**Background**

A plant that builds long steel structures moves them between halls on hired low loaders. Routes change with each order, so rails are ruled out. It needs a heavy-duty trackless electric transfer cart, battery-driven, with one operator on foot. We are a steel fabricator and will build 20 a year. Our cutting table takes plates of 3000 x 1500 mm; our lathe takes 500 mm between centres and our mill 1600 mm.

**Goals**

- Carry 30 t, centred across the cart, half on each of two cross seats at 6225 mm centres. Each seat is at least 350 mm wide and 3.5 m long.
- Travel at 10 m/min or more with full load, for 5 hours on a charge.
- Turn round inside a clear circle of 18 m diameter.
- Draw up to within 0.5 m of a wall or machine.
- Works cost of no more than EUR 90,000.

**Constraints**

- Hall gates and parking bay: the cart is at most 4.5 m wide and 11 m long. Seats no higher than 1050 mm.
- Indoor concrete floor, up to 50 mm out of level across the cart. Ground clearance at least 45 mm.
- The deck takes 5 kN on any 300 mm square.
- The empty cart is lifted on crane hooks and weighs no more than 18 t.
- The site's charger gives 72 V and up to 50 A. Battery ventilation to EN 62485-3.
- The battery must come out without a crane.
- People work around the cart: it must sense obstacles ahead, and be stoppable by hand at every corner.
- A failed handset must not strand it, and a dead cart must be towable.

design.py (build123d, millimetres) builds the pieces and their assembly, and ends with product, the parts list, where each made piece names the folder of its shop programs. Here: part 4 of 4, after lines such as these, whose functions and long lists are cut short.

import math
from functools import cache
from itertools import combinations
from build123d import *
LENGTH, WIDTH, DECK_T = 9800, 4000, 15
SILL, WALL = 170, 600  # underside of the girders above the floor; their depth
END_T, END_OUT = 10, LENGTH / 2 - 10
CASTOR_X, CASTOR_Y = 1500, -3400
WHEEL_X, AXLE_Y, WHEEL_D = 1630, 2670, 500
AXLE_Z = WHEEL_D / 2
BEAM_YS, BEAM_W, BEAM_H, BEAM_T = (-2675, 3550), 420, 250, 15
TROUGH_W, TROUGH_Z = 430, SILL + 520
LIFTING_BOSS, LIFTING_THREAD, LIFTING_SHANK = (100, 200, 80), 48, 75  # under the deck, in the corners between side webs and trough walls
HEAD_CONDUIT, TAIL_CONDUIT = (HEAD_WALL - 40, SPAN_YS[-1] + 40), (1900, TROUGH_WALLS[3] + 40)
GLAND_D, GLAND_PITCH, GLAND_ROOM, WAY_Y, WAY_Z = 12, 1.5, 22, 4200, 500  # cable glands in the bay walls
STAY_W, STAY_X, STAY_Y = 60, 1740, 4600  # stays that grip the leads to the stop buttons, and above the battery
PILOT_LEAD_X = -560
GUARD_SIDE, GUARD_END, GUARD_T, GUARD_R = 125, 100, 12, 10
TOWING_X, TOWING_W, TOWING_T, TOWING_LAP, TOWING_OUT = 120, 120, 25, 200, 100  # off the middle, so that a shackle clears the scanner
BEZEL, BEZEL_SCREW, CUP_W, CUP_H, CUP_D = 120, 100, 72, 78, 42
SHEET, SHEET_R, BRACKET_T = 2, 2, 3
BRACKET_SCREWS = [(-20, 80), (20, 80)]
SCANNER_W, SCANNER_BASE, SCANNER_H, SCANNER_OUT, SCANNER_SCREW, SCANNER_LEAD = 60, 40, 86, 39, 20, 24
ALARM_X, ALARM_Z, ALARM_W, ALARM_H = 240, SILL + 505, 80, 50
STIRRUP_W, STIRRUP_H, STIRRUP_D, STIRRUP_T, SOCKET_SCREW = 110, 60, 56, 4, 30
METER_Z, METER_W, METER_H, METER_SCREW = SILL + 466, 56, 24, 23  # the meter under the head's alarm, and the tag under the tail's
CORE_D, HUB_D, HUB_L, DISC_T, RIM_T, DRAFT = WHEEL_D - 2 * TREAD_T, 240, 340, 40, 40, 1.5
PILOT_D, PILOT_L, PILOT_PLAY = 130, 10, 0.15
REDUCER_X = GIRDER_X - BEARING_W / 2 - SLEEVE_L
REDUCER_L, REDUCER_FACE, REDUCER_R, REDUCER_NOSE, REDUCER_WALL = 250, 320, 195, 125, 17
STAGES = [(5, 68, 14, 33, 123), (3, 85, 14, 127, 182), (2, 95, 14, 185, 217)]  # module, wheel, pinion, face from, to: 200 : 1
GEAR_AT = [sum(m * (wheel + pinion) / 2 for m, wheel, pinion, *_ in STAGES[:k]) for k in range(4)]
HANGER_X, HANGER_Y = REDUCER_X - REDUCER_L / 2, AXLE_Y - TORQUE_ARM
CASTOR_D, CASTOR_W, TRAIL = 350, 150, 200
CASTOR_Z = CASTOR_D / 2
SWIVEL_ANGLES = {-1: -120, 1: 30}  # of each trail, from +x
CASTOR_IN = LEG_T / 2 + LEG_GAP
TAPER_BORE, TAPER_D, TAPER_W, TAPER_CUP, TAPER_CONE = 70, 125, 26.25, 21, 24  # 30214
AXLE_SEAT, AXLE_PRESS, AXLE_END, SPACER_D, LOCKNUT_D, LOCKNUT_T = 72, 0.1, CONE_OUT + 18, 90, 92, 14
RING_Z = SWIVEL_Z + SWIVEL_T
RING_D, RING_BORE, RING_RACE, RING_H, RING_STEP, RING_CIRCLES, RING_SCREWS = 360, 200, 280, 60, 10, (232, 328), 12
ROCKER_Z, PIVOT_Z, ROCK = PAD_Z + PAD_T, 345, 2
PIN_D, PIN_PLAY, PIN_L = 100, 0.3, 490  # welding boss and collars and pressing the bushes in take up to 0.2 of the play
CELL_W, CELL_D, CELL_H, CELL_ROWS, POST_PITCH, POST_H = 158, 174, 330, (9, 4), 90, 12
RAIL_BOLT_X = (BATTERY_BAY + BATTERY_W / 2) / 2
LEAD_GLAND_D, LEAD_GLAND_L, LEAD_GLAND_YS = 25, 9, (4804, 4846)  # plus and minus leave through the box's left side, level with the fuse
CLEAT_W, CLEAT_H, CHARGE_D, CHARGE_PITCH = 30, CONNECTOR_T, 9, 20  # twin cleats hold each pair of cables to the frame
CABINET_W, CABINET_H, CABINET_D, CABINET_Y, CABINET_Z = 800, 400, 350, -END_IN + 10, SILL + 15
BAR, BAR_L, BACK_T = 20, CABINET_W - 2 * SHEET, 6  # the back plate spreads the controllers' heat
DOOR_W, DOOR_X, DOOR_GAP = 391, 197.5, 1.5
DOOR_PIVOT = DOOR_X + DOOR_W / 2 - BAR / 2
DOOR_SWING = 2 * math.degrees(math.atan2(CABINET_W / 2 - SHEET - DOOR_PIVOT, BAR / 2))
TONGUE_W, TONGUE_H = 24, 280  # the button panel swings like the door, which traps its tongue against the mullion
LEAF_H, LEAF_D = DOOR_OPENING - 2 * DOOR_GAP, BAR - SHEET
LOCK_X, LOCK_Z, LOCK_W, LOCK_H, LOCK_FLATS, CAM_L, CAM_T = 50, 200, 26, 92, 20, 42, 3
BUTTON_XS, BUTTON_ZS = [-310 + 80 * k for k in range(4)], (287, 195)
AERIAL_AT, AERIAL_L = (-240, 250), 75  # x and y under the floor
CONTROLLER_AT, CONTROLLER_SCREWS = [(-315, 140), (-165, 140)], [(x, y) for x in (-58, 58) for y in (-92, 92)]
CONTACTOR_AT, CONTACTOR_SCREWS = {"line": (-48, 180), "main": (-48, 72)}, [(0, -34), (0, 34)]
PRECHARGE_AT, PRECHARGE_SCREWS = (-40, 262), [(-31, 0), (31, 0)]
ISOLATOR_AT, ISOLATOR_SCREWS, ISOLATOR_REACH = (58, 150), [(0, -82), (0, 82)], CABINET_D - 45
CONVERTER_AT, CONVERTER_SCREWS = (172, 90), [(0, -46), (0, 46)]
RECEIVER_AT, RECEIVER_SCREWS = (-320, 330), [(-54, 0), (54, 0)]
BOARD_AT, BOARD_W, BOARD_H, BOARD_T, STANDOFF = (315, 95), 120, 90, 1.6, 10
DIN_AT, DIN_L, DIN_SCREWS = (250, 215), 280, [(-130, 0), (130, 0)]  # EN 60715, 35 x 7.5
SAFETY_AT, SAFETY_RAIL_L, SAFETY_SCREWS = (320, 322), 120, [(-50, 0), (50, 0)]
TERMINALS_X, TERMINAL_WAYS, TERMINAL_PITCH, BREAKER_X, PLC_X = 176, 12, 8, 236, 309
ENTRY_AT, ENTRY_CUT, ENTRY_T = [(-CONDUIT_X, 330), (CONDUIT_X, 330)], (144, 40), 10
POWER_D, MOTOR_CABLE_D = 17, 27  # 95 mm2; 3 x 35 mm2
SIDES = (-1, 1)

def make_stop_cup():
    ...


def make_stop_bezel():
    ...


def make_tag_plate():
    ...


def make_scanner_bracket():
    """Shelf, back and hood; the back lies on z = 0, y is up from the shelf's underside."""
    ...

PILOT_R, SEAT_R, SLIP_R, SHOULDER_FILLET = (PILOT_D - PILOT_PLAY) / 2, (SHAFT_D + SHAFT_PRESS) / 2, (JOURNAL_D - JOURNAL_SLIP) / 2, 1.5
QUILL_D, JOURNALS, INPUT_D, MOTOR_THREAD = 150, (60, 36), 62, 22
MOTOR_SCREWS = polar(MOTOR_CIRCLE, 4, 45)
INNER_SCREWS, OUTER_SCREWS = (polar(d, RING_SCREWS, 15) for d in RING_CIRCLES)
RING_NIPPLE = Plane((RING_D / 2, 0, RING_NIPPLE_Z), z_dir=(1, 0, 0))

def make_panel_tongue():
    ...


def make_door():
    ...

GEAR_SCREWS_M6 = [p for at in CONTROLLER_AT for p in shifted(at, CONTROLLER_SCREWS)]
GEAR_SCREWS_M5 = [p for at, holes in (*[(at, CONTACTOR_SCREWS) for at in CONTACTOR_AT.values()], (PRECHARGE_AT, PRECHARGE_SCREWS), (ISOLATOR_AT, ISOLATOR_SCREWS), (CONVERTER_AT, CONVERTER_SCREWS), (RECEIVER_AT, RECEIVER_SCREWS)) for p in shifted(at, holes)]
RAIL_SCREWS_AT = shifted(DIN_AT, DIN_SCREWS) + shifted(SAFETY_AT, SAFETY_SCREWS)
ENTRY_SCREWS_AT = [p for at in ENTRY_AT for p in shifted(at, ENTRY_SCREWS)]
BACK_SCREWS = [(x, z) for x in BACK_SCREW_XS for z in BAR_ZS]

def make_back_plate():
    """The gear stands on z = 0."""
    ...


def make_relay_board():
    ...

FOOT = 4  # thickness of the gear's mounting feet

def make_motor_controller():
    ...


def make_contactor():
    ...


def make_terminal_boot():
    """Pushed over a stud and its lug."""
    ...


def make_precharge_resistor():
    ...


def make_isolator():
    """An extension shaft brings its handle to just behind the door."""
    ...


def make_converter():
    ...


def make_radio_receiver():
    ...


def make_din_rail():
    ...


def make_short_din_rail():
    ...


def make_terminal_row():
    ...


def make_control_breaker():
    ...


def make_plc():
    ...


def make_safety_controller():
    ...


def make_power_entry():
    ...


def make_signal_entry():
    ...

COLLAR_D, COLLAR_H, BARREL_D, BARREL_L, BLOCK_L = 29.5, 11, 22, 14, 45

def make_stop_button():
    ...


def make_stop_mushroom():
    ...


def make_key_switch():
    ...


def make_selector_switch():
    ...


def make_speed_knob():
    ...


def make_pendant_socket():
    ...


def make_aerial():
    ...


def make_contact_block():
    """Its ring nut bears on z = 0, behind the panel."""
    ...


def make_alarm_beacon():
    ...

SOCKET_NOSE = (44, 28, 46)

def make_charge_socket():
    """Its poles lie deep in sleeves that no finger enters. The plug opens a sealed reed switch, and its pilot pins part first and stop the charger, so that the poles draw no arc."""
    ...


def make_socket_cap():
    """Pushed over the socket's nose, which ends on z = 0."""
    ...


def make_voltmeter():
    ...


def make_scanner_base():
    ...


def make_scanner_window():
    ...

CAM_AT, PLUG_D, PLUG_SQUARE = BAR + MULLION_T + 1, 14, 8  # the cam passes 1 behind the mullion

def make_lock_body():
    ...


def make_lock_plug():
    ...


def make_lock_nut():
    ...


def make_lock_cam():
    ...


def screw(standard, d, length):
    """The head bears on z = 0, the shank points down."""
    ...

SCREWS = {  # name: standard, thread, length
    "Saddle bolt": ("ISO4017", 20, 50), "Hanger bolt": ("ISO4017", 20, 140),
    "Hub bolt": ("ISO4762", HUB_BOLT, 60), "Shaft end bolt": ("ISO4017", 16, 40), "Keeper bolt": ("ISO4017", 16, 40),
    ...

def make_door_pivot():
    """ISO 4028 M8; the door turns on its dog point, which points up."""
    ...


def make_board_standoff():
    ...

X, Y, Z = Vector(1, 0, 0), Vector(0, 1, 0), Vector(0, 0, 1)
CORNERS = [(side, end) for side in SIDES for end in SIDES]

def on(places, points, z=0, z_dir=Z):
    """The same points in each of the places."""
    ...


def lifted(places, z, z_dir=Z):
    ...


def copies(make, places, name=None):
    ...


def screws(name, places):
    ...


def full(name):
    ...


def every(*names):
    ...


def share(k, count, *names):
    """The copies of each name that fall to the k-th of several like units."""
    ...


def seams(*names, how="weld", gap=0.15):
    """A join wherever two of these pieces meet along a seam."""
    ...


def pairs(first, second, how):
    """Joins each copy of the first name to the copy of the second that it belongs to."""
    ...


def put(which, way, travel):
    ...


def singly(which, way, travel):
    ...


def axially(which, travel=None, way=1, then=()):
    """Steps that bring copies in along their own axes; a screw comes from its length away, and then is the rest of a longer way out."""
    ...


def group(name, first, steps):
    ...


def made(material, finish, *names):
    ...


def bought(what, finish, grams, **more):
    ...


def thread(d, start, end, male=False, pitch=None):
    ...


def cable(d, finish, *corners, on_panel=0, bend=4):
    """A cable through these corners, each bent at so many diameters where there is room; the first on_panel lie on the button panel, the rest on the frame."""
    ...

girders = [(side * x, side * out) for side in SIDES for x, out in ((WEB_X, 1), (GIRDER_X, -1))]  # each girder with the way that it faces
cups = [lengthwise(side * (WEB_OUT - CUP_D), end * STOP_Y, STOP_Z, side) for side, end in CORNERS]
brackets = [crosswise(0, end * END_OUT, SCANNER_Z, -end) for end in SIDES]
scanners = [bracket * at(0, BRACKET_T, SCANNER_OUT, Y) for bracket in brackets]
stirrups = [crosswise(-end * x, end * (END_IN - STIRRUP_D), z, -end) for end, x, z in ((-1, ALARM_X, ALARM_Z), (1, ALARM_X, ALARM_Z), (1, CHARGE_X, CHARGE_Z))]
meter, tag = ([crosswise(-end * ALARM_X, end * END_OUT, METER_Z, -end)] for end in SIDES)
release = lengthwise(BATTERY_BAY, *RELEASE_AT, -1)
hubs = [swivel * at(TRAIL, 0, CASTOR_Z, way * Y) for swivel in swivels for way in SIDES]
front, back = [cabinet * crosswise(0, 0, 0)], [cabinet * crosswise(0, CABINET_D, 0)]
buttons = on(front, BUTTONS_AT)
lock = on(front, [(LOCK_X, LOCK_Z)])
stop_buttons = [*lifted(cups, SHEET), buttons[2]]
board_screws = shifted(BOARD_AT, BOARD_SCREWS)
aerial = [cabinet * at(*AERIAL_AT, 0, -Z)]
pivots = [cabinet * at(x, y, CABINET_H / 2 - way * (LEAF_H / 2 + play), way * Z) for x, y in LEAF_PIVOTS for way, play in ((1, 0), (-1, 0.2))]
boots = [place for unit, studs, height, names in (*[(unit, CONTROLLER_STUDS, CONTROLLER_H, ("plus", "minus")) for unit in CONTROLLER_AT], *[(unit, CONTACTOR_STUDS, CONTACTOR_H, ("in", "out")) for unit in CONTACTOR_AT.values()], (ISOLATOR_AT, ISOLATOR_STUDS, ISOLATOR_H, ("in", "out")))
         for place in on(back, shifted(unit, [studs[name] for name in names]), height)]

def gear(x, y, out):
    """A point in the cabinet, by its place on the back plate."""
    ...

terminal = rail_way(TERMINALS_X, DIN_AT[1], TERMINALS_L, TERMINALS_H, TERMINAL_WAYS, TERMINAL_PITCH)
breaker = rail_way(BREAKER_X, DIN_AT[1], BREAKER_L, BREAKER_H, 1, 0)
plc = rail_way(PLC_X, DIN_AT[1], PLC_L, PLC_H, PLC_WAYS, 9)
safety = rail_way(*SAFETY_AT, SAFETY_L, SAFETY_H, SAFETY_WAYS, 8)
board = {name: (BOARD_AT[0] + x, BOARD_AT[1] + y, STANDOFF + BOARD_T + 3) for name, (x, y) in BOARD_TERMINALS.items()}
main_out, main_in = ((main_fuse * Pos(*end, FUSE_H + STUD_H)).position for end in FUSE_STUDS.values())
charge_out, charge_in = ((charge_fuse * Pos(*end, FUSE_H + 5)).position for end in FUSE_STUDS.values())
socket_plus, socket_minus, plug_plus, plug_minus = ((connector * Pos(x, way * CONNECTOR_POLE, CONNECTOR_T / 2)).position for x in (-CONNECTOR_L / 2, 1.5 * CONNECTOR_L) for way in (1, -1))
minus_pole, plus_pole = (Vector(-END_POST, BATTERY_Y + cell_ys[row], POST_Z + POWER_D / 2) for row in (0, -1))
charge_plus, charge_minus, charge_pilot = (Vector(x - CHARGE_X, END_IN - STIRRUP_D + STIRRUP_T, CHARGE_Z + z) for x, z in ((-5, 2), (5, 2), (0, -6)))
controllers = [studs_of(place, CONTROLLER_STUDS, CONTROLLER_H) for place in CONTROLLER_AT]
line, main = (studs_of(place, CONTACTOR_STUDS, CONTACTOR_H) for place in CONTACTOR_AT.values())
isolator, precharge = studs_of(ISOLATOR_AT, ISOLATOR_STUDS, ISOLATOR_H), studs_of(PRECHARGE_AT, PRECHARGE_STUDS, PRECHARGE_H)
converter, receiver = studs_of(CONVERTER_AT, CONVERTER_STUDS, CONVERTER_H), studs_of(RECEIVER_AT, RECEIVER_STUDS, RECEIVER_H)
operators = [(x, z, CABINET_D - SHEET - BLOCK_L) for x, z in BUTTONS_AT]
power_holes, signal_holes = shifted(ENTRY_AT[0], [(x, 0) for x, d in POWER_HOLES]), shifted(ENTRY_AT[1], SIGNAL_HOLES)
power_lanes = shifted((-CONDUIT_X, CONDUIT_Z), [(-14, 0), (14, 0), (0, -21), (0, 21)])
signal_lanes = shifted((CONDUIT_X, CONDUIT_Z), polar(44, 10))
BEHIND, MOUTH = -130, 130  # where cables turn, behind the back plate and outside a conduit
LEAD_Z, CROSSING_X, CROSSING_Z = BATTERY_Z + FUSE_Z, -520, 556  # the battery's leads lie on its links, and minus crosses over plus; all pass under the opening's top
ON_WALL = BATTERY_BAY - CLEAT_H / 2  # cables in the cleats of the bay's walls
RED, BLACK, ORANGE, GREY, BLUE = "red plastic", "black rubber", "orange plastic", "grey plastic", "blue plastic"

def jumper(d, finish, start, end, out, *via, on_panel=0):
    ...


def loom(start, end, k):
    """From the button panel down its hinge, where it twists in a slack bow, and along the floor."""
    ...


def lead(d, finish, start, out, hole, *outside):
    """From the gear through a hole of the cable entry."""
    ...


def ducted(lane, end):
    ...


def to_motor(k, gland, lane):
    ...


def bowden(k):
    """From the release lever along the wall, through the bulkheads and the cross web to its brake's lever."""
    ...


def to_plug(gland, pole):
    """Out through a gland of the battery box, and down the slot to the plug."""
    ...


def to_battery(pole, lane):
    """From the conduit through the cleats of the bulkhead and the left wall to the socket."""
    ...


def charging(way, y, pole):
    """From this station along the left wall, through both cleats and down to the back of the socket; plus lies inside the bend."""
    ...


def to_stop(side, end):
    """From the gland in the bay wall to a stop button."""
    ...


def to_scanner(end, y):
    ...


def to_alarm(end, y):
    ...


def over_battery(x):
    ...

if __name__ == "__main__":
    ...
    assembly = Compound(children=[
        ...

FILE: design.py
        *copies(make_panel_tongue, on(front, [(0, (CABINET_H - TONGUE_H) / 2)], -LEAF_D - SHEET / 2)),  # Panel tongue
        *copies(make_door, on(front, [(DOOR_X, CABINET_H / 2)], 0, -Z)),  # Door
        *copies(make_door_pivot, pivots),  # Door pivot
        *copies(make_lock_body, lock),  # Lock body
        *copies(make_lock_nut, lifted(lock, -SHEET, -Z)),  # Lock nut
        *copies(make_lock_plug, lock),  # Lock plug
        *copies(make_lock_cam, lock),  # Lock cam
        *screws("Cam screw", lifted(lock, -CAM_AT - CAM_T, -Z)),  # Cam screw, thread lock
        *copies(make_key_switch, buttons[:1]),  # Key switch
        *copies(make_selector_switch, buttons[1:4:2]),  # Selector switch
        *copies(make_speed_knob, buttons[4:6]),  # Speed knob
        *copies(make_pendant_socket, buttons[6:]),  # Pendant socket
        *copies(make_stop_button, stop_buttons),  # Stop button
        *copies(make_stop_mushroom, stop_buttons),  # Stop mushroom
        *copies(make_contact_block, lifted(stop_buttons, -SHEET), "Stop contacts"),  # Stop contacts
        *copies(make_contact_block, lifted(buttons[:1], -SHEET), "Key switch contacts"),  # Key switch contacts
        *copies(make_contact_block, lifted(buttons[1:4:2], -SHEET), "Selector contacts"),  # Selector contacts
        *copies(make_contact_block, lifted(buttons[4:6], -SHEET), "Speed knob terminals"),  # Speed knob terminals
        *copies(make_contact_block, lifted(buttons[6:], -SHEET), "Pendant terminals"),  # Pendant terminals
        *copies(make_contact_block, stirrups[:2], "Beacon terminals"),  # Beacon terminals
        *copies(make_aerial, aerial),  # Aerial
        *copies(make_contact_block, lifted(aerial, -SHEET), "Aerial socket"),  # Aerial socket
        *copies(make_back_plate, back),  # Back plate
        *screws("Back plate screw", on(back, BACK_SCREWS, -BACK_T, -Z)),  # Back plate screw
        *copies(make_motor_controller, on(back, CONTROLLER_AT)),  # Motor controller
        *screws("Controller screw", on(back, GEAR_SCREWS_M6, FOOT)),  # Controller screw, thread lock
        *copies(make_contactor, on(back, CONTACTOR_AT.values())),  # Contactor
        *copies(make_precharge_resistor, on(back, [PRECHARGE_AT])),  # Precharge resistor
        *copies(make_terminal_boot, boots),  # Terminal boot
        *copies(make_isolator, on(back, [ISOLATOR_AT])),  # Isolator
        *copies(make_converter, on(back, [CONVERTER_AT])),  # Converter
        *copies(make_radio_receiver, on(back, [RECEIVER_AT])),  # Radio receiver
        *screws("Gear screw", on(back, GEAR_SCREWS_M5, FOOT)),  # Gear screw
        *copies(make_din_rail, on(back, [DIN_AT])),  # Din rail
        *copies(make_short_din_rail, on(back, [SAFETY_AT])),  # Short din rail
        *screws("Din rail screw", on(back, RAIL_SCREWS_AT, 1)),  # Din rail screw
        *copies(make_safety_controller, on(back, [SAFETY_AT])),  # Safety controller
        *copies(make_terminal_row, on(back, [(TERMINALS_X, DIN_AT[1])])),  # Terminal row
        *copies(make_control_breaker, on(back, [(BREAKER_X, DIN_AT[1])])),  # Control breaker
        *copies(make_plc, on(back, [(PLC_X, DIN_AT[1])])),  # Plc
        *copies(make_board_standoff, on(back, board_screws)),  # Board standoff
        *copies(make_relay_board, on(back, [BOARD_AT], STANDOFF)),  # Relay board
        *screws("Board screw", on(back, board_screws, STANDOFF + BOARD_T)),  # Board screw
        *copies(make_power_entry, on(back, ENTRY_AT[:1], -BACK_T)),  # Power entry
        *copies(make_signal_entry, on(back, ENTRY_AT[1:], -BACK_T)),  # Signal entry
        *screws("Entry screw", on(back, ENTRY_SCREWS_AT, -BACK_T - ENTRY_T, -Z)),  # Entry screw

        *copies(make_stop_cup, cups),  # Stop cup
        *copies(make_stop_bezel, lifted(cups, CUP_D)),  # Stop bezel
        *screws("Bezel screw", on(cups, [(u * BEZEL_SCREW / 2, v * BEZEL_SCREW / 2) for u, v in CORNERS], CUP_D + SHEET)),  # Bezel screw
        *copies(make_scanner_bracket, brackets),  # Scanner bracket
        *screws("Bracket screw", on(brackets, BRACKET_SCREWS, BRACKET_T)),  # Bracket screw
        *copies(make_scanner_base, scanners),  # Scanner base
        *copies(make_scanner_window, scanners),  # Scanner window
        *screws("Scanner screw", on(scanners, [(side * SCANNER_SCREW, 0) for side in SIDES], -BRACKET_T, -Z)),  # Scanner screw
        *copies(make_alarm_beacon, lifted(stirrups[:2], STIRRUP_T)),  # Alarm beacon
        *copies(make_charge_socket, lifted(stirrups[2:], STIRRUP_T)),  # Charge socket
        *copies(make_socket_cap, lifted(stirrups[2:], STIRRUP_T + SOCKET_NOSE[2])),  # Socket cap
        *screws("Socket screw", on(stirrups[2:], [(side * SOCKET_SCREW, 0) for side in SIDES], STIRRUP_T + FOOT)),  # Socket screw
        *copies(make_voltmeter, meter),  # Voltmeter
        *copies(make_tag_plate, tag),  # Tag plate
        *screws("Meter screw", on(lifted(meter, FOOT) + lifted(tag, SHEET), [(side * METER_SCREW, 0) for side in SIDES])),  # Meter screw
    ])

    STEEL, S355 = "mild steel S235", "structural steel S355"
    YELLOW, FRAME_GREY, BEAM_GREY, DARK, SIGNAL_BLUE = "#f2cf00 paint", "#8f9ba3 paint", "#5a5850 paint", "#33373a paint", "#1f6fb5 paint"
    WEBS = ("Head web", "Swivel web", "Span web", "Drive web", "Tail web")
    GIRDERS = (*WEBS, "Head flange", "Span flange", "Tail flange", "Rib", "Crown rib", "Slanting rib", "Saddle", "Trough floor", "Corner post")
    GRID = ("Bulkhead", "Battery bulkhead", "Cross web", "Cross flange", "Node plate", "Diagonal", "Span stringer", "Head stringer", "Wheel girder", "Wheel box wall", "Trough rib", "Lifting boss", "Cabinet bay wall", "Battery bay wall",
            "Pivot gusset", "Pivot lug", "Pivot collar", "Rocker stop", "Head conduit", "Tail conduit", "Conduit hanger", "Cable stay", "Torque hanger", "Battery rail", "Battery guide", "Hold down", "Window stirrup")
    DECKS, END_PLATES = ("Head deck", "Lifting deck", "Span deck", "Tail deck", "Towing eye"), ("Left head plate", "Right head plate", "Left tail plate", "Right tail plate")
    BEAM, ROCKER = ("Beam base", "Beam top", "Beam web", "Beam cap", "Beam stiffener", "Eye pad"), ("Rocker beam", "Rocker end", "Rocker backing", "Rocker cap", "Rocker belly", "Rocker boss", "Ring pad")
    BATTERY_BOX, CABINET_BOX = ("Battery tray", "Battery lead side", "Battery side", "Battery runner"), ("Cabinet shell", "Cabinet roof", "Front bar", "Back bar", "Mullion")
    REDUCER = ("Reducer case", "Reducer output", "Reducer slow shaft", "Reducer fast shaft", "Reducer input")
    MOTOR = ("Motor case", "Motor stator", "Motor hall board", "Motor rotor", "Brake disc", "Brake magnet")
    HANDS = ("left", "right")
    WHEELS = [f"{hand} {twin} wheel" for hand in HANDS for twin in ("front", "rear")]

    reducer = "shaft-mounted helical reducer, three stages, 200:1, 10000 N m and twice that for starts, hollow shaft 110 with two keyways, IEC flange FF265, input bore 38"
    motor = "brushless DC motor 72 V 7.5 kW 1600 rpm, shaft 38 x 80, Hall sensors, spring brake 60 N m 24 V 50 W with release lever and monitoring switch, IP54"
    roller_bearing, taper_bearing = "spherical roller bearing 23024, 120 x 180 x 46", "taper roller bearing 30214, 70 x 125 x 26.25"
    slewing_ring = "four-point ball slewing ring bearing, sealed, 200 x 360 x 60"
    traction_set = "sealed lead-acid traction cell 2 V 300 Ah, sold as a set with insulated links"
    stop_button = "latching emergency stop button 22 mm with red mushroom and two NC contacts, 24 V 6 A"
    scanner = "laser obstacle scanner sensor 24 V 3 W, 270 degrees, 0.3 to 3 m, two field sets chosen by a pair of inputs, two safety outputs"
    battery_connector = "two-pole battery connector 320 A 150 V, keyed: socket with stud terminals, and plug with pull handle"
    release_lever = "over-centre hand brake lever for two Bowden cables, side mount, 30 mm stroke, 1000 N"  # 250 N on each brake's lever takes about 90 N at the grip
    cam_lock = "quarter-turn cabinet cam lock 22 mm with key and detent"

    def panel_device(head, block, what, finish, grams):
        """An M22 x 1.5 device: its head goes in from the front, its block with the ring nut from behind."""
        return {head: bought(what, finish, grams, threads=[thread(BARREL_D, (0, 0, 0), (0, 0, -BARREL_L), True, 1.5)]),
                block: bought(what, "#2b2b2b plastic", 30, threads=[thread(BARREL_D, (0, 0, 0), (0, 0, -BARREL_L - 1), pitch=1.5)])}

    def fastener(standard, d, length):
        collared = {"DIN6921": "hexagon bolt with flange DIN 6921", "ISO7380-2": "button head screw with collar ISO 7380-2"}
        if standard in collared:
            return bought(f"{collared[standard]}, M{d} x {length}", "zinc steel", round(screw(standard, d, length).volume * 7.85e-3), threads=[thread(d, (0, 0, 0), (0, 0, -length), True)])
        return {"bought": f"{standard} M{d}x{length}"}

    def drive_unit(k):
        """Built on the bench, from the wheel outward."""
        own, out = lambda *names: share(k, 2, *names), SIDES[k] * X
        seals, housings, keys, plates = own("Drive seal"), own("Bearing box"), own("Drive key"), own("Shaft retainer")
        bearings = list(zip(own("Roller bearing outer ring"), own("Roller bearing inner ring")))
        wheel, seal_cap, box = f"{HANDS[k]} wheel", f"{HANDS[k]} seal cap", [f"{HANDS[k]} {which} box" for which in ("outer", "inner")]
        return [
            *group(wheel, own("Drive wheel core"), [{"put": own("Drive tread"), "in_place": "poured"}]),
            *group(box[0], housings[:1], put(seals[:1], -out, 15)),
            *group(box[1], housings[1:], put(seals[1:2], out, 15)),
            *group(seal_cap, own("Seal cap"), put(seals[2:], -out, 15)),
            *group(f"{HANDS[k]} drive", ["@" + wheel], [
                *axially(own("Idle stub", "Drive stub"), 30), *axially(own("Hub bolt")),
                *put(["@" + box[0]], out, 80), *put(bearings[0], out, 80), *put(["@" + box[1]], -out, 420), *put(bearings[1], -out, 400),
                *put(own("Spacer sleeve"), -out, 350), *put(["@" + seal_cap], -out, 350), *axially(share(2 * k + 1, 4, "Cap bolt")),
                *put(keys[:1], Z, 20), *put(keys[1:], -Z, 20), *put(own(*REDUCER), -out, 260),
                *axially(plates, 40), *axially(own("Shaft end bolt")), *put(own("Blind cap"), out, 40), *axially(share(2 * k, 4, "Cap bolt")),
                *put(own(*MOTOR), -out, 90), *axially(own("Motor bolt")), *axially(share(k, 3, "Grease nipple"), 10), *put(own("Saddle liner"), Z, 20)]),
        ]

    def swivel_wheel(n):
        cups_, cones = share(n, 4, "Taper cup"), share(n, 4, "Taper cone")
        return group(WHEELS[n], share(n, 4, "Swivel wheel core"), [{"put": share(n, 4, "Swivel tread"), "in_place": "poured"}, *axially(cups_, 55), *axially(cones[:1], 45), *put(share(n, 4, "Swivel seal"), -Plane(hubs[n]).z_dir, 15)])

    def swivel_fork(k):
        own = lambda *names: share(k, 2, *names)
        return group(f"{HANDS[k]} fork", own("Swivel plate"), [*put(own("Swivel leg"), -Z, 20), *axially(own("Swivel axle"), 200), *put(own("Slewing outer ring", "Slewing inner ring"), Z, 20), *axially(own("Inner ring screw"))])

    def load_beam(k):
        own = lambda *names: share(k, 2, *names)
        return group(f"beam top {k + 1}", own("Beam top"), put(own("Eye pad"), -Z, 20)) + group(f"beam {k + 1}", own("Beam base"), [*put(own("Beam stiffener"), Z, 20), *put(own("Beam web"), Z, 230), *put(own("Beam cap"), Z, 230), *put([f"@beam top {k + 1}"], Z, 40), *put(own("Eye bolt"), Z, 30)])

    def stop_station(k):
        own = lambda name: [f"{name}-{k + 1}"]
        out = Plane(cups[k]).z_dir
        return group(f"stop {k + 1}", own("Stop cup"), [*put(own("Stop bezel"), out, 10), *put(own("Stop button") + own("Stop mushroom"), out, 60), *put(own("Stop contacts"), -out, 20)])

    left, right = lambda *names: share(0, 2, *names), lambda *names: share(1, 2, *names)
    panel_heads = [*every("Key switch", "Selector switch", "Speed knob", "Pendant socket"), "Stop button-5", "Stop mushroom-5"]
    panel_blocks = [*every("Key switch contacts", "Selector contacts", "Speed knob terminals", "Pendant terminals"), "Stop contacts-5"]

    straight = {f"{hand} swivel": -90 - SWIVEL_ANGLES[side] for side, hand in zip(SIDES, HANDS)}
    rolled = lambda way: {"roll": way, **{wheel: -round(math.degrees(way / CASTOR_Z)) for wheel in WHEELS}}

    product = {
        "name": "Heavy-duty electric transfer cart, trackless, 30 t",
        "yearly": 20,
        "pieces": {
            **made(STEEL, FRAME_GREY, *GIRDERS, "Beam base", "Beam cap"),
            **made(STEEL, DARK, *GRID, "Hub cap"),
            **made(STEEL, YELLOW, *DECKS, *END_PLATES, "Beam top"),
            **made(STEEL, BEAM_GREY, "Beam web", "Beam stiffener", "Eye pad"),
            **made(S355, DARK, *ROCKER, "Swivel plate", "Swivel leg"),
            **made(STEEL, "#454c52 paint", *BATTERY_BOX),
            **made(STEEL, "#3c423f paint", *CABINET_BOX, "Button panel", "Panel tongue", "Door"),
            **made(STEEL, "#c4c6c0 paint", "Cabinet mount"),
            **made(STEEL, SIGNAL_BLUE, "Stop cup", "Stop bezel", "Scanner bracket"),
            **made(STEEL, "zinc steel", "Back plate", "Keeper plate", "Shaft retainer", "Buffer plate", "Cabinet shim", "Tag plate"),
            **made("steel C45", DARK, "Blind cap", "Seal cap", "Swivel wheel core"),
            **made(STEEL, "steel", "Saddle liner"),
            **made("steel C45", "steel", "Spacer sleeve", "Axle spacer", "Cone spacer"),
            **made("alloy steel 42CrMo4", "steel", "Idle stub", "Drive stub", "Swivel axle", "Rocker pin"),
            **made("cast steel", DARK, "Drive wheel core", "Bearing box"),
            **made("TPU", "#a8dc8c plastic", "Corner guard"),
            **made("rubber", "#3a3630 plastic", "Drive tread"),
            **made("rubber", "#8c8068 plastic", "Swivel tread"),
            **made("rubber", "black rubber", "Battery mat", "Cell packer"),
            **made("FR4", "green plastic", "Relay board"),
            **{full(name): fastener(*sizes) for name, sizes in SCREWS.items()},
            "Hanger nut": {"bought": "ISO7040 M20"}, "Saddle washer": {"bought": "ISO7089 M20"}, "Cable gland": {"bought": "GLAND M12"},
            "Door pivot": bought("set screw with dog point ISO 4028 M8 x 25, with locking patch", "zinc steel", 7, threads=[thread(8, (0, 0, -21), (0, 0, 0), True)]),
            "Lifting point": bought("screw-in swivel lifting point M48 x 75 with folding ring, rated 15 t in any direction of pull", "zinc steel", 5300, threads=[thread(LIFTING_THREAD, (0, 0, 0), (0, 0, -LIFTING_SHANK), True, 5)]),
            "Eye bolt": bought("lifting eye DIN 580 M16, forged, zinc-plated, 700 kg, 500 kg at 45 degrees", "zinc steel", 273, threads=[thread(16, (0, 0, 0), (0, 0, -27), True)]),
            "Rocker bush": bought("flanged plain bearing bush, bronze with graphite plugs, self-lubricating, 100 x 120 x 100", "bronze", 3100, material="phosphor bronze"),
            "Release base": bought(release_lever, "blackened steel", 900), "Release handle": bought(release_lever, "blackened steel", 550),
            "Lead gland": bought("cable gland M25 x 1.5, polyamide, with strain relief, for cables of 9 to 17 mm", "grey plastic", 20, threads=[thread(LEAD_GLAND_D, (0, 0, 0), (0, 0, -LEAD_GLAND_L), True, GLAND_PITCH)]),
            "Feeder cleat": bought("twin cable cleat, polyamide, for two cables of 17 mm, one M6", "black plastic", 45), "Lead cleat": bought("twin cable cleat, polyamide, for two cables of 8 to 9 mm, one M6", "black plastic", 30),
            "Grease nipple": bought("conical lubricating nipple M10x1", "zinc steel", 6, threads=[thread(10, (0, 0, 0), (0, 0, -5.5), True, 1)]),
            "Conduit bush": bought("push-on rubber end bush for 70 mm conduit", "black rubber", 21, material="rubber EPDM"),
            "Drive key": bought("parallel key DIN 6885 A 28 x 16 x 220", "steel", 750),
            "Roller bearing outer ring": bought(roller_bearing, "steel", 1750), "Roller bearing inner ring": bought(roller_bearing, "steel", 2450),
            "Taper cup": bought(taper_bearing, "steel", 412), "Taper cone": bought(taper_bearing, "steel", 838),
            "Slewing outer ring": bought(slewing_ring, "steel", 13500, threads=[thread(10, RING_NIPPLE.origin, RING_NIPPLE.origin - 10 * X, pitch=1)]), "Slewing inner ring": bought(slewing_ring, "steel", 11000),
            "Drive seal": bought("rotary shaft seal 135 x 160 x 12, type A, nbr", "black rubber", 95, material="rubber NBR"),
            "Swivel seal": bought("rotary shaft seal 90 x 125 x 12, type A, nbr", "black rubber", 85, material="rubber NBR"),
            "Axle nut": bought("precision lock nut M70x2, self-locking, 92 x 14", "blackened steel", 280, threads=[thread(TAPER_BORE, (0, 0, 0), (0, 0, LOCKNUT_T), pitch=2)]),
            "Torque buffer": bought("rubber buffer for torque arm, 80 x 22 x 33, 90 Shore A", "black rubber", 170, material="rubber"),
            "Reducer case": bought(reducer, "#3d5a78 paint", 125000, threads=[thread(12, (GEAR_AT[3] + x, y, REDUCER_FACE), (GEAR_AT[3] + x, y, REDUCER_FACE - MOTOR_THREAD)) for x, y in MOTOR_SCREWS]),
            "Reducer output": bought(reducer, "steel", 58000), "Reducer slow shaft": bought(reducer, "steel", 24000), "Reducer fast shaft": bought(reducer, "steel", 8500), "Reducer input": bought(reducer, "steel", 1300),
            "Motor case": bought(motor, "#3d5a78 paint", 19000), "Motor stator": bought(motor, "copper", 26000), "Motor hall board": bought(motor, "green plastic", 40),
            "Motor rotor": bought(motor, "steel", 16500), "Brake disc": bought(motor, "steel", 700), "Brake magnet": bought(motor, "blackened steel", 7000),
            "Cell": bought(traction_set, "#c9cbc8 plastic", 21000), "Cell link": bought(traction_set, "black plastic", 110), "Row link": bought(traction_set, "black plastic", 230),
            "Motor controller": bought("brushless motor controller 72 V, 120 A continuous, 220 A peak, battery current limited to 160 A, Hall input, outputs for its direction of running", "aluminium", 2100),
            "Contactor": bought("sealed DC contactor 96 V 400 A, coil 24 V 12 W, with mirror contact", "black plastic", 650),
            "Precharge resistor": bought("aluminium-housed power resistor 47 Ohm 100 W, insulated terminals", "aluminium", 90),
            "Terminal boot": bought("rubber terminal boot for a 95 mm2 lug", "black rubber", 8, material="rubber EPDM"),
            "Safety controller": bought("safety controller 24 V 8 W, PL e, programmable, 28 inputs, two relay outputs 6 A, four signal outputs, monitored reset and feedback loop", "#e8c800 plastic", 450),
            "Main fuse": bought("fuse 250 A 125 V DC in covered holder", "black plastic", 240),
            "Charge fuse": bought("fuse 80 A 125 V DC in covered holder", "black plastic", 240),
            "Battery socket": bought(battery_connector, "grey plastic", 330), "Battery plug": bought(battery_connector, "grey plastic", 300),
            "Isolator": bought("DC isolator switch 400 A 250 V, with extension shaft and lockable handle", "#d8d8d2 plastic", 1600),
            "Converter": bought("DC/DC converter 72 V to 24 V, 240 W", "aluminium", 600),
            "Radio receiver": bought("radio remote control receiver 24 V 3 W, 433 MHz, with relays for reset and creep, and two stop relays that also drop when the link is lost", "orange plastic", 300),
            **panel_device("Aerial", "Aerial socket", "flexible stub aerial 433 MHz, 22 mm panel mount, with coaxial lead", "#2b2b2b plastic", 35),
            "Din rail": bought("DIN rail EN 60715, 35 x 7.5, 280 long", "zinc steel", 95), "Short din rail": bought("DIN rail EN 60715, 35 x 7.5, 120 long", "zinc steel", 40),
            "Terminal row": bought("terminal block row for DIN rail, 12 double-deck ways, 24 A, bridged", "grey plastic", 170),
            "Control breaker": bought("miniature circuit breaker 6 A 125 V DC, one pole", "white plastic", 120),
            "Plc": bought("PLC 24 V 6 W, 14 inputs, 10 outputs, 2 analogue in and out", "#4a4f55 plastic", 420),
            "Board standoff": bought("hexagon standoff M3 x 10, male-female, brass", "brass", 2, threads=[thread(3, (0, 0, 0), (0, 0, -6), True), thread(3, (0, 0, STANDOFF), (0, 0, STANDOFF - 7))]),
            "Power entry": bought("cable entry plate with strain relief grommets, 4 cables", "grey plastic", 120),
            "Signal entry": bought("cable entry plate with strain relief grommets, 14 cables", "grey plastic", 130),

            **panel_device("Stop button", "Stop contacts", stop_button, "yellow plastic", 20), "Stop mushroom": bought(stop_button, "#d81e1e plastic", 25),
            **panel_device("Key switch", "Key switch contacts", "key switch 22 mm, off and on, two contacts, 24 V 6 A", "chrome", 60),
            **panel_device("Selector switch", "Selector contacts", "selector switch 22 mm, two positions, two contacts, 24 V 6 A", "#b9bcbc plastic", 25),
            **panel_device("Speed knob", "Speed knob terminals", "panel potentiometer 22 mm, 5 kOhm, with knob", "#c8bc58 plastic", 25),
            **panel_device("Pendant socket", "Pendant terminals", "circular panel socket 22 mm, 12 pins, keyed, 5 A", "chrome", 40),
            **panel_device("Alarm beacon", "Beacon terminals", "sealed flashing LED beacon with piezo buzzer 22 mm, no contacts, red, 24 V 1 W", "#d8281e plastic", 40),
            "Charge socket": bought("two-pole charging socket 80 A 150 V, finger-proof, keyed, with pilot pins and a sealed two-pole reed pilot switch, panel flange", "#c4c4bc plastic", 110),
            "Socket cap": bought("push-on rubber cap for the charging socket", "#c4c4bc plastic", 12, material="rubber EPDM"),
            "Voltmeter": bought("digital panel voltmeter 0 to 100 V DC, two wires", SIGNAL_BLUE.replace("paint", "plastic"), 15),
            "Scanner base": bought(scanner, "#b8bcc0 plastic", 180, threads=[thread(4, (side * SCANNER_SCREW, 0, 0), (side * SCANNER_SCREW, 0, 10)) for side in SIDES]),
            "Scanner window": bought(scanner, "black plastic", 70),
            "Lock body": bought(cam_lock, "chrome", 110, threads=[thread(BARREL_D, (0, 0, 0), (0, 0, -20), True, 1.5)]),
            "Lock nut": bought(cam_lock, "zinc steel", 8, threads=[thread(BARREL_D, (0, 0, 0), (0, 0, 4), pitch=1.5)]),
            "Lock plug": bought(cam_lock, "chrome", 45, threads=[thread(5, (0, 0, -CAM_AT - CAM_T + 0.2), (0, 0, 14 - CAM_AT - CAM_T))]),
            "Lock cam": bought(cam_lock, "zinc steel", 20),
        },
        "tolerances": {
            "Drive wheel core": {"general": "ISO 2768-mK", "datums": [[0, PILOT_D / 2 + 10, HUB_L / 2], [PILOT_D / 2, 0, (HUB_L - PILOT_L) / 2]],
                                 "features": [{"at": [PILOT_D / 2, 0, way * (HUB_L - PILOT_L) / 2], "size": "H8", "position": 0.1} for way in SIDES]},
            **{name: {"general": "ISO 2768-mK", "datums": [[0, PILOT_D / 2 + 10, 0], [PILOT_R, 0, -PILOT_L / 2]], "features": [{"at": [PILOT_R, 0, -PILOT_L / 2], "size": "h7"}]} for name in ("Idle stub", "Drive stub")},
        },
        "bodies": {
            "frame": [],
            **{f"{hand} drive": share(k, 2, "Idle stub", "Drive stub", "Hub bolt", "Drive key", "Drive wheel core", "Drive tread", "Spacer sleeve", "Shaft retainer", "Shaft end bolt", "Roller bearing inner ring", "Reducer output") for k, hand in enumerate(HANDS)},
            **{f"{hand} slow shaft": share(k, 2, "Reducer slow shaft") for k, hand in enumerate(HANDS)},
            **{f"{hand} fast shaft": share(k, 2, "Reducer fast shaft") for k, hand in enumerate(HANDS)},
            **{f"{hand} rotor": share(k, 2, "Reducer input", "Motor rotor", "Brake disc") for k, hand in enumerate(HANDS)},
            "rocker": [*every(*ROCKER, "Rocker bush", "Slewing outer ring", "Outer ring screw"), *share(2, 3, "Grease nipple")],
            **{f"{hand} swivel": share(k, 2, "Slewing inner ring", "Inner ring screw", "Swivel plate", "Swivel leg", "Swivel axle", "Axle spacer", "Cone spacer", "Taper cone", "Axle nut") for k, hand in enumerate(HANDS)},
            **{wheel: share(n, 4, "Swivel wheel core", "Swivel tread", "Swivel seal", "Taper cup", "Hub cap", "Hub cap screw") for n, wheel in enumerate(WHEELS)},
            "door": every("Door", "Lock body", "Lock nut"),
            "panel": [*every("Button panel", "Panel tongue"), *panel_heads, *panel_blocks],
            "lock": every("Lock plug", "Lock cam", "Cam screw"),
            "release": every("Release handle"),
        },
        "joins": [  # all welds are MAG fillet and butt welds; the rocker's two butts go right through
            *seams(*DECKS, *END_PLATES, *GIRDERS, *GRID),  # the slanting ribs are also welded to deck and saddle, across their root gaps
            *seams(*BEAM), *seams(*ROCKER), *seams("Swivel plate", "Swivel leg"),
            *seams(*BATTERY_BOX), *seams(*CABINET_BOX, "Cabinet mount"), *seams("Stop cup", "Stop bezel"), *seams("Button panel", "Panel tongue"),
            *pairs("Drive tread", "Drive wheel core", "overmould"), *pairs("Swivel tread", "Swivel wheel core", "overmould"),
            *[[ring, shaft, "press"] for k in (0, 1) for ring, shaft in zip(share(k, 2, "Roller bearing inner ring"), share(k, 2, "Idle stub", "Drive stub"))],
            *[[seal, seat, "press"] for k in (0, 1) for seal, seat in zip(share(k, 2, "Drive seal"), share(k, 2, "Bearing box", "Seal cap"))],
            *[[bush, every("Head conduit", "Tail conduit")[n // 2], "press"] for n, bush in enumerate(every("Conduit bush"))],
            *pairs("Rocker bush", "Rocker boss", "press"), *pairs("Swivel axle", "Swivel leg", "press"),
            *pairs("Taper cup", "Swivel wheel core", "press"), *pairs("Swivel seal", "Swivel wheel core", "press"),
            *[[unit, "Din rail-1", "snap"] for unit in every("Terminal row", "Control breaker", "Plc")], ["Safety controller-1", "Short din rail-1", "snap"],
            *[[boot, every("Motor controller", "Contactor", "Isolator")[n // 2], "press"] for n, boot in enumerate(every("Terminal boot"))], ["Socket cap-1", "Charge socket-1", "press"],
            *[[strip, wall, "glue"] for strip, wall in zip(every("Cell packer"), 4 * ["Battery tray-1"] + every("Battery lead side", "Battery side"))],
            ["Battery mat-1", "Battery tray-1", "rests"], *pairs("Cell", "Battery mat", "rests"),
        ],
        "joints": [
            *[{"name": f"{hand} {part}", "type": "hinge", "on": "frame", "moves": f"{hand} {part}", "at": [side * x, AXLE_Y - y, AXLE_Z], "axis": [-1, 0, 0]}
              for side, hand in zip(SIDES, HANDS) for part, x, y in zip(("drive", "slow shaft", "fast shaft", "rotor"), (WHEEL_X, HANGER_X, HANGER_X, REDUCER_X - REDUCER_FACE), GEAR_AT)],
            {"name": "rocker", "type": "hinge", "on": "frame", "moves": "rocker", "at": [0, CASTOR_Y, PIVOT_Z], "axis": [0, 1, 0], "range": [-ROCK, ROCK], "holds_by": "load"},  # it follows an uneven floor
            *[{"name": f"{hand} swivel", "type": "hinge", "on": "rocker", "moves": f"{hand} swivel", "at": [side * CASTOR_X, CASTOR_Y, RING_Z + RING_H / 2], "axis": [0, 0, 1]} for side, hand in zip(SIDES, HANDS)],
            *[{"name": wheel, "type": "hinge", "on": f"{HANDS[n // 2]} swivel", "moves": wheel, "at": list((hub * Pos(0, 0, CASTOR_IN + CASTOR_W / 2)).position), "axis": list(SIDES[n % 2] * Plane(hub).z_dir)} for n, (wheel, hub) in enumerate(zip(WHEELS, hubs))],
            {"name": "door", "type": "hinge", "on": "frame", "moves": "door", "at": [DOOR_PIVOT, CABINET_Y + BAR / 2, CABINET_Z + CABINET_H / 2], "axis": [0, 0, 1], "range": [0, DOOR_SWING], "after": {"lock": 90}, "holds_by": "hand"},
            {"name": "panel", "type": "hinge", "on": "frame", "moves": "panel", "at": [-DOOR_PIVOT, CABINET_Y + BAR / 2, CABINET_Z + CABINET_H / 2], "axis": [0, 0, -1], "range": [0, DOOR_SWING], "after": {"lock": 90, "door": 90}, "holds_by": "hand"},
            {"name": "lock", "type": "hinge", "on": "door", "moves": "lock", "at": list(lock[0].position), "axis": [0, -1, 0], "range": [0, 90], "holds_by": ["Lock plug-1", "Lock body-1"]},  # its stops and detent are inside the lock
            {"name": "release", "type": "hinge", "on": "frame", "moves": "release", "at": list((release * Pos(0, 0, CLEAT_H)).position), "axis": [-1, 0, 0], "range": [0, 90], "holds_by": ["Release handle-1", "Release base-1"]},  # its toggle and stops are inside the base
        ],
        "stops": [
            {"joint": "rocker", "at": ROCK, "between": ["Rocker end-1", "Rocker stop-1"]},
            {"joint": "rocker", "at": -ROCK, "between": ["Rocker end-2", "Rocker stop-2"]},
            {"joint": "door", "at": 0, "between": ["Door-1", "Panel tongue-1"]},
            {"joint": "door", "at": DOOR_SWING, "between": ["Door-1", "Cabinet shell-1"]},
            {"joint": "panel", "at": 0, "between": ["Panel tongue-1", "Mullion-1"]},
            {"joint": "panel", "at": DOOR_SWING, "between": ["Button panel-1", "Cabinet shell-1"]},
        ],
        "couples": [
            {"follows": f"{hand} {follows}", "drive": f"{hand} {drive}", "ratio": -wheel / pinion, "between": [f"{second}-{k + 1}", f"{first}-{k + 1}"], "unit": True}
            for k, hand in enumerate(HANDS) for (drive, follows), first, second, (module, wheel, pinion, *face) in zip((("drive", "slow shaft"), ("slow shaft", "fast shaft"), ("fast shaft", "rotor")), REDUCER[1:], REDUCER[2:], STAGES)
        ],
        "rolls": {"along": [0, 1, 0], "wheels": [[f"{hand} drive", f"Drive tread-{k + 1}"] for k, hand in enumerate(HANDS)]},
        # 45 N m x 200 x 0.93 rated, 1.8 times that for seconds; 1600 rpm / 200 gives 12.6 m/min
        # A spin from rest with 30 t, the swivels trailing straight, takes about 13000 N m a wheel until they have swung
        "drives": [{"joint": f"{hand} drive", "by": share(k, 2, "Motor stator", "Motor rotor"), "rated": 8300, "peak": 15000, "speed": 48, "brake": True} for k, hand in enumerate(HANDS)],
        "tools": [{"on": top, "at": [0, y, TROUGH_Z + BEAM_H], "payload_kg": 15000} for top, y in zip(every("Beam top"), BEAM_YS)],
        "carries": [{"on": [top], "newtons": 15000 * 9.81} for top in every("Beam top")],
        "spec": {"size": [WIDTH + 2 * GUARD_T, LENGTH + 2 * TOWING_OUT, None], "grams": 15e6, "volts": 72, "watts": 3500, "run_hours": 5},
        # 72 V, 230 A rated, 320 A peak: battery, fuse 250 A in its box, plug, isolator, line contactor, main contactor and each motor controller, all on 95 mm2; 3 x 35 mm2 to each motor
        # Precharge: 47 Ohm across the main contactor, which the PLC closes through K1 two seconds after the line contactor, and only with all commands at zero
        # Both poles are insulated from the frame; the cart has no mains, as the charger stands apart. The plug's handle parts the battery without a key
        # 72 V, 50 A: charge socket, fuse 80 A, 16 mm2 to the battery's socket
        # 72 V, 6 A: isolator, control breaker, converter and voltmeter
        # 24 V, 10 A: converter, terminal row, PLC and safety controller, which feed receiver, scanners, beacons and the panel
        # Hall sensors: five cores to their motor's controller. Speed and direction: PLC to each controller
        # The safety controller's first output holds the line contactor (24 V 0.5 A); its second feeds the board, and so the main contactor (K1, 0.5 A) and the brakes (K2 and K3, 2.1 A each)
        # Emergency stops, each on two channels: five buttons in series on the terminal row, key switch, charge pilot, and the stop of either radio or pendant
        # The first selector, on two channels through the key's loom, chooses radio or pendant; the other's stop, lost link and commands then count for nothing
        # An emergency stop drops both outputs and tells the PLC. They return on the reset button of the handset or pendant, pressed from outside the fields, if both mirror contacts and both brakes' switches have closed the feedback loop
        # A scanner counts only while its end leads, by the PLC's command or by either motor controller's direction lead; in a spin both count, and at rest neither
        # Its breach drops the second output alone, which returns without a reset two seconds after the cart stands with all commands at zero; so the cart backs away from a wall, and nobody behind it stops it
        # While the creep button of the handset or pendant is held, the PLC cuts the speed to 3 m/min, and the safety controller switches the scanners to their 0.3 m fields, for docking
        "cables": [
            cable(POWER_D, RED, plus_pole, (plus_pole.X, plus_pole.Y - CELL_D / 2, LEAD_Z), (main_in.X, plus_pole.Y - CELL_D / 2, LEAD_Z), main_in),
            cable(POWER_D, RED, main_out - POWER_D / 2 * Y, (CROSSING_X, LEAD_GLAND_YS[0], LEAD_Z), *to_plug(0, plug_plus), bend=3.4),
            cable(POWER_D, BLACK, minus_pole, (CROSSING_X, minus_pole.Y + CELL_D, CROSSING_Z), (CROSSING_X, LEAD_GLAND_YS[1], CROSSING_Z), (CROSSING_X - 130, LEAD_GLAND_YS[1], LEAD_Z), *to_plug(1, plug_minus), bend=3.4),
            lead(POWER_D, RED, isolator["in"], 190, power_holes[3], *to_battery(socket_plus, power_lanes[3])),
            lead(POWER_D, BLACK, controllers[1]["minus"], 212, power_holes[2], *to_battery(socket_minus, power_lanes[2])),
            *[lead(MOTOR_CABLE_D, ORANGE, controllers[k]["motor"], 245, power_holes[k], *to_motor(k, 0, power_lanes[k])) for k in (0, 1)],
            jumper(POWER_D, RED, isolator["out"], line["in"], 165), jumper(POWER_D, RED, line["out"], main["in"], 165),
            *[jumper(POWER_D, RED, main["out"], unit["plus"], 165) for unit in controllers], jumper(POWER_D, BLACK, controllers[1]["minus"], controllers[0]["minus"], 190),
            jumper(4, RED, line["out"], precharge["out"], 120), jumper(4, RED, main["out"], precharge["in"], 120, (-98, 130), (-98, 230)),
            cable(CHARGE_D, RED, charge_plus, charge_plus - 88 * Y, (charge_in.X, charge_plus.Y - 88, charge_plus.Z), charge_in + 88 * Z, charge_in),
            cable(CHARGE_D, RED, charge_out, charge_out + Vector(0, -40, -CHARGE_PITCH / 2), *charging(-1, charge_out.Y - 100, socket_plus)),
            cable(CHARGE_D, BLACK, charge_minus, charge_minus - 113 * Y, (-ON_WALL, charge_minus.Y - 113, charge_minus.Z), *charging(1, charge_minus.Y - 113, socket_minus)),
            jumper(4, RED, isolator["out"], breaker(0, -1), 120), jumper(4, RED, breaker(0, 1), converter["in"], 100, (BREAKER_X - 20, 170)), jumper(4, BLACK, controllers[1]["minus"], converter["in"], 112, (-110, 130), (20, 124)),
            jumper(6, BLUE, converter["out"], terminal(11, -1), 76), jumper(6, BLUE, terminal(10, -1), plc(0, -1), 96), jumper(7, GREY, terminal(11, 1), safety(0, -1), 126),
            jumper(6, GREY, plc(11, 1), safety(7, -1), 124), jumper(6, BLUE, safety(2, -1), board["supply"], 134), jumper(5, GREY, safety(6, -1), board["feedback"], 134),
            jumper(6, BLUE, safety(1, -1), line["coil"], 142, (70, 250), (0, 164)), jumper(5, GREY, safety(3, -1), main["coil"], 150, (100, 50)),
            jumper(5, BLUE, board["coil"], main["coil"], 104), jumper(5, GREY, plc(3, -1), board["commands"], 96),
            *[jumper(6, GREY, plc(1 + k, -1), unit["command"], 204 + 10 * k, (100, 112 + 10 * k), (-100, 112 + 10 * k)) for k, unit in enumerate(controllers)],
            *[jumper(5, GREY, safety(4 + k, 1), unit["direction"], 132 + 18 * k, (280, 280), (-100, 280), (unit["direction"][0], 240)) for k, unit in enumerate(controllers)],
            jumper(6, GREY, plc(5, 1), receiver["commands"], 270, (100, 360), (-260, 360)), jumper(6, GREY, safety(0, 1), receiver["stop"], 200, (-250, 368)),
            cable(5, BLACK, gear(*receiver["aerial"]), gear(*receiver["aerial"][:2], 130), gear(-385, 280, 130), gear(-385, 75, 130), gear(AERIAL_AT[0], 75, CABINET_D - AERIAL_AT[1]), gear(AERIAL_AT[0], SHEET + BLOCK_L, CABINET_D - AERIAL_AT[1])),
            *[jumper(5, GREY, operators[a], operators[b], 283, *via, on_panel=5) for a, b, *via in ((2, 0, (BUTTON_XS[1], 330)), (6, 0), (1, 0), (3, 5), (5, 4), (4, 1), (6, 4))],
            loom(operators[0], safety(5, -1), 0), loom(operators[1], plc(6, -1), 1),
            *[lead(7, GREY, unit["hall"], 226 + 8 * k, signal_holes[7 + k], *to_motor(k, 1, signal_lanes[6 + 2 * k])) for k, unit in enumerate(controllers)],
            *[lead(7, BLUE, board[f"{hand} brake"], 170 + 8 * k, signal_holes[9 + k], *to_motor(k, 2, signal_lanes[7 + 2 * k])) for k, hand in enumerate(HANDS)],
            *[lead(6, GREY, terminal(6 + k, 1), 84 + 8 * k, signal_holes[11 + k], (signal_holes[11 + k][0], -WAY_Y, WAY_Z), *to_stop(side, -1)) for k, side in enumerate(SIDES)],
            *[lead(6, GREY, terminal(k, 1), 100 + 8 * k, signal_holes[k], *ducted(signal_lanes[5 - 5 * k], TAIL_CONDUIT[1]), (side * RAIL_BOLT_X, WAY_Y - 150, WAY_Z), (side * RAIL_BOLT_X, WAY_Y, WAY_Z), *to_stop(side, 1)) for k, side in enumerate(SIDES)],
            lead(6, GREY, safety(3, 1), 160, signal_holes[2], *ducted(signal_lanes[2], TAIL_CONDUIT[1]), *over_battery(0), *to_scanner(1, STAY_Y + 120)),
            lead(6, GREY, plc(1, 1), 116, signal_holes[3], *ducted(signal_lanes[3], TAIL_CONDUIT[1]), *over_battery(-ALARM_X), *to_alarm(1, STAY_Y + 120)),
            lead(6, GREY, safety(1, 1), 124, signal_holes[13], *ducted(signal_lanes[4], TAIL_CONDUIT[1]), *over_battery(PILOT_LEAD_X), charge_pilot - 110 * Y, charge_pilot),
            lead(6, GREY, safety(2, 1), 140, signal_holes[4], *to_scanner(-1, gear(0, 0, BEHIND).Y)),
            lead(6, GREY, plc(3, 1), 106, signal_holes[5], *to_alarm(-1, gear(0, 0, BEHIND).Y)),
            lead(5, GREY, converter["in"], 76, signal_holes[6], (ALARM_X, gear(0, 0, BEHIND).Y, METER_Z), (ALARM_X, -END_OUT, METER_Z)),
            bowden(0), bowden(1),
        ],
        "order": [  # the frame is welded upside down and turned for its deck; forks and rocker ends are machined after welding, and weldments are painted before anything is fitted
            {"put": ["Span web-1"]},
            *singly(left("Swivel web", "Head web"), -Y, 20), *singly(left("Drive web", "Tail web"), Y, 20),
            *put(left("Bulkhead", "Battery bulkhead", "Cross web"), X, 20), *put(right("Bulkhead", "Battery bulkhead", "Cross web"), X, 20), *singly(right(*WEBS), X, 20),
            *put(every("Wheel girder"), Z, 600), *put(every("Wheel box wall", "Trough rib", "Lifting boss", "Pivot gusset", "Rocker stop", "Cabinet bay wall", "Battery bay wall"), Z, 600),
            *put(every("Head flange", "Span flange", "Tail flange"), -Z, 60), *put(every("Saddle"), -Z, 400), *put(every("Cross flange"), -Z, 30),
            *put(every("Node plate"), -Z, 30), *put(left("Diagonal"), Z, 600), *put(right("Diagonal"), Z, 600),
            *put(left("Rib"), -X, 90), *put(right("Rib"), X, 90),
            *[step for k, (x, out) in enumerate(girders) for step in put([f"Crown rib-{k + 1}"], out * X, 90)],
            *put(left("Slanting rib"), -X, 90), *put(right("Slanting rib"), X, 90),
            *put(every("Pivot lug", "Span stringer", "Head stringer", "Trough floor"), Z, 600), *axially(every("Pivot collar"), 70),
            *put(every("Head conduit"), -Y, 5400), *put(every("Tail conduit"), Y, 1950), *put(every("Conduit hanger"), -Y, 120),
            *axially(every("Torque hanger"), 20), *put(every("Battery rail"), -Z, 90), *put(every("Battery guide"), Y, 720), *put(every("Hold down"), Y, 720),
            *singly(every(*END_PLATES[:2]), -Y, 20), *singly(every(*END_PLATES[2:]), Y, 20), *axially(every("Window stirrup"), 20, -1),
            *put(left("Corner post"), -X, 90), *put(right("Corner post"), X, 90), *singly(every(*DECKS), Z, 30), *put(every("Cable stay"), -Z, WALL),

            *put(every("Lifting point"), Z, 90), *axially(every("Conduit bush"), 70, then=[-WALL * Z]), *axially(every("Cable gland")[:-2], 30, then=[-WALL * Z]),

            *drive_unit(0), *drive_unit(1), *put(["@left drive", "@right drive"], -Z, 550),
            *[step for name, far in (("Saddle washer", 5), ("Saddle bolt", 55)) for k, (x, out) in enumerate(girders) for step in axially(share(k, 4, name), far, then=[57 * out * X, -WALL * Z])],
            *put(every("Torque buffer")[::2], -Y, 100), *put(every("Torque buffer")[1::2], -Z, 20), *put(every("Buffer plate"), -Z, 20), *axially(every("Hanger bolt")), *[step for k, side in enumerate(SIDES) for step in axially(share(k, 2, "Hanger nut"), 30, then=[-100 * side * X])],

            *swivel_fork(0), *swivel_fork(1), *[step for n in range(4) for step in swivel_wheel(n)],
            *[step for k, hand in enumerate(HANDS) for step in group(f"{hand} rocker end", share(k, 2, "Rocker end"), [*axially(share(k, 2, "Rocker cap"), 20), *put(share(k, 2, "Ring pad"), -Z, 20)])],
            *group("rocker", ["Rocker beam-1"], [
                *put(left("Rocker backing"), -X, 20), *put(right("Rocker backing"), X, 20), *put(["@left rocker end"], -X, 20), *put(["@right rocker end"], X, 20), *put(every("Rocker belly"), -Z, 20), *put(every("Rocker boss"), Y, 300), *axially(every("Rocker bush"), 100),
                *put(["@left fork", "@right fork"], -Z, 20), *[step for copy, (x, y) in zip(every("Outer ring screw"), 2 * OUTER_SCREWS) for step in axially([copy], 80, then=[Vector(x, y), -400 * Z])],
                *axially(share(2, 3, "Grease nipple"), 10), *axially(every("Axle spacer"), 160),
                *[step for wheel, hub in zip(WHEELS, hubs) for step in put(["@" + wheel], Plane(hub).z_dir, 160)],
                *axially(every("Cone spacer"), 120), *axially(every("Taper cone")[1::2], 60), *axially(every("Axle nut"), 30), *axially(every("Hub cap"), 10), *axially(every("Hub cap screw"))]),
            *put(["@rocker"], -Z, 450), *put(every("Rocker pin"), -Y, PIN_L), *put(every("Keeper plate"), -Z, 60), *axially(every("Keeper bolt")),

            *axially(every("Alarm beacon", "Charge socket", "Voltmeter", "Tag plate"), 90), *axially(every("Beacon terminals"), 20, -1, [-WALL * Z]), *axially(every("Socket screw", "Meter screw"), 80),
            *axially(every("Socket cap"), 100), *axially(every("Release base", "Release handle"), 100, then=[-WALL * Z]), *axially(every("Release screw"), 100, then=[-WALL * Z]),

            *group("gear", ["Back plate-1"], [
                *put(every("Motor controller", "Contactor", "Precharge resistor", "Isolator", "Converter", "Radio receiver", "Din rail", "Short din rail", "Board standoff"), -Y, 120),
                *axially(every("Controller screw", "Gear screw", "Din rail screw")), *put(every("Terminal row", "Control breaker", "Plc", "Safety controller", "Terminal boot"), -Y, 20),
                *put(every("Relay board"), -Y, 20), *axially(every("Board screw")), *put(every("Power entry", "Signal entry"), Y, 20), *axially(every("Entry screw"))]),
            *group("panel", ["Button panel-1"], [*put(every("Panel tongue"), Y, 20), *put(panel_heads, -Y, 20), *put(panel_blocks, Y, 20)]),
            *group("door", ["Door-1"], [*put(every("Lock body", "Lock plug"), -Y, 30), *put(every("Lock nut"), Y, 30)]),
            *group("cabinet", ["Cabinet shell-1"], [
                *put(["Front bar-1", "Back bar-1"], Z, 400), *put(every("Mullion"), Z, 400), *put(["Front bar-2"], -Y, 30), *put(every("Cabinet roof"), Z, 20), *put(["Back bar-2"], Y, 30),
                *put(left("Cabinet mount"), -X, 20), *put(right("Cabinet mount"), X, 20),
                *axially(every("Aerial"), 20), *axially(every("Aerial socket"), 20, -1, [CABINET_D * Y]), *put(["@panel"], -Y, 60), *put(["@door"], -Y, 60), *axially(every("Door pivot"), 28, -1), *put(every("Lock cam"), Y, CABINET_D), *axially(every("Cam screw"), CABINET_D),
                *put(["@gear"], Y, CABINET_D), *axially(every("Back plate screw"))]),
            *put(["@cabinet"], -Z, 450), *put(every("Cabinet shim"), -Z, 300), *axially(every("Cabinet bolt")),

            *[step for k in range(4) for step in stop_station(k)], *put(["@stop 1", "@stop 2"], -X, 100), *put(["@stop 3", "@stop 4"], X, 100), *axially(every("Bezel screw")),
            *[step for k, gland in enumerate(every("Cable gland")[-2:], 1) for step in group(f"bracket {k}", [f"Scanner bracket-{k}"], axially([gland], 10))],
            *put(["@bracket 1"], -Y, 30), *put(["@bracket 2"], Y, 30), *axially(every("Bracket screw")),
            *put(left("Scanner base", "Scanner window"), -Y, 80), *put(right("Scanner base", "Scanner window"), Y, 80), *axially(every("Scanner screw")),

            *axially(every("Charge fuse", "Battery socket", "Feeder cleat", "Lead cleat"), 100, then=[-WALL * Z]), *axially(every("Holder screw")[2:] + every("Cleat screw"), 130, then=[-WALL * Z]),
            *group("battery", ["Battery tray-1"], [
                *put(every("Battery lead side"), -X, 20), *put(every("Battery side"), X, 20), *put(left("Battery runner"), -X, 20), *put(right("Battery runner"), X, 20),
                *put(every("Battery mat"), Z, 400), *put(every("Cell packer"), Z, 200), *singly(every("Cell"), Z, 400), *put(every("Cell link", "Row link"), Z, 60),
                *axially(every("Lead gland"), 12, then=[60 * Z]), *put(every("Main fuse"), Z, 60), *axially(every("Holder screw")[:2], then=[60 * Z])]),
            *put(["@battery"], Y, 760), *axially(every("Battery bolt", "Battery stop screw")), *put(every("Battery plug"), Y, 340),

            *load_beam(0), *load_beam(1), *put(["@beam 1", "@beam 2"], Z, 120), *axially(every("Beam bolt")),
            *[step for k, (side, end) in enumerate(CORNERS) for step in put([f"Corner guard-{k + 1}"], side * X, 120)], *axially(every("Guard screw")),
        ],
        "show": [
            {"move": {"lock": 90}, "seconds": 0.3}, {"move": {"door": 90}, "seconds": 0.6}, {"move": {"door": 0}, "seconds": 0.6}, {"move": {"lock": 0}, "seconds": 0.3},
            {"move": {**straight, **rolled(250)}, "seconds": 1.2, "steady": True},
            {"move": rolled(1000), "seconds": 3.6, "steady": True},
        ],
    }
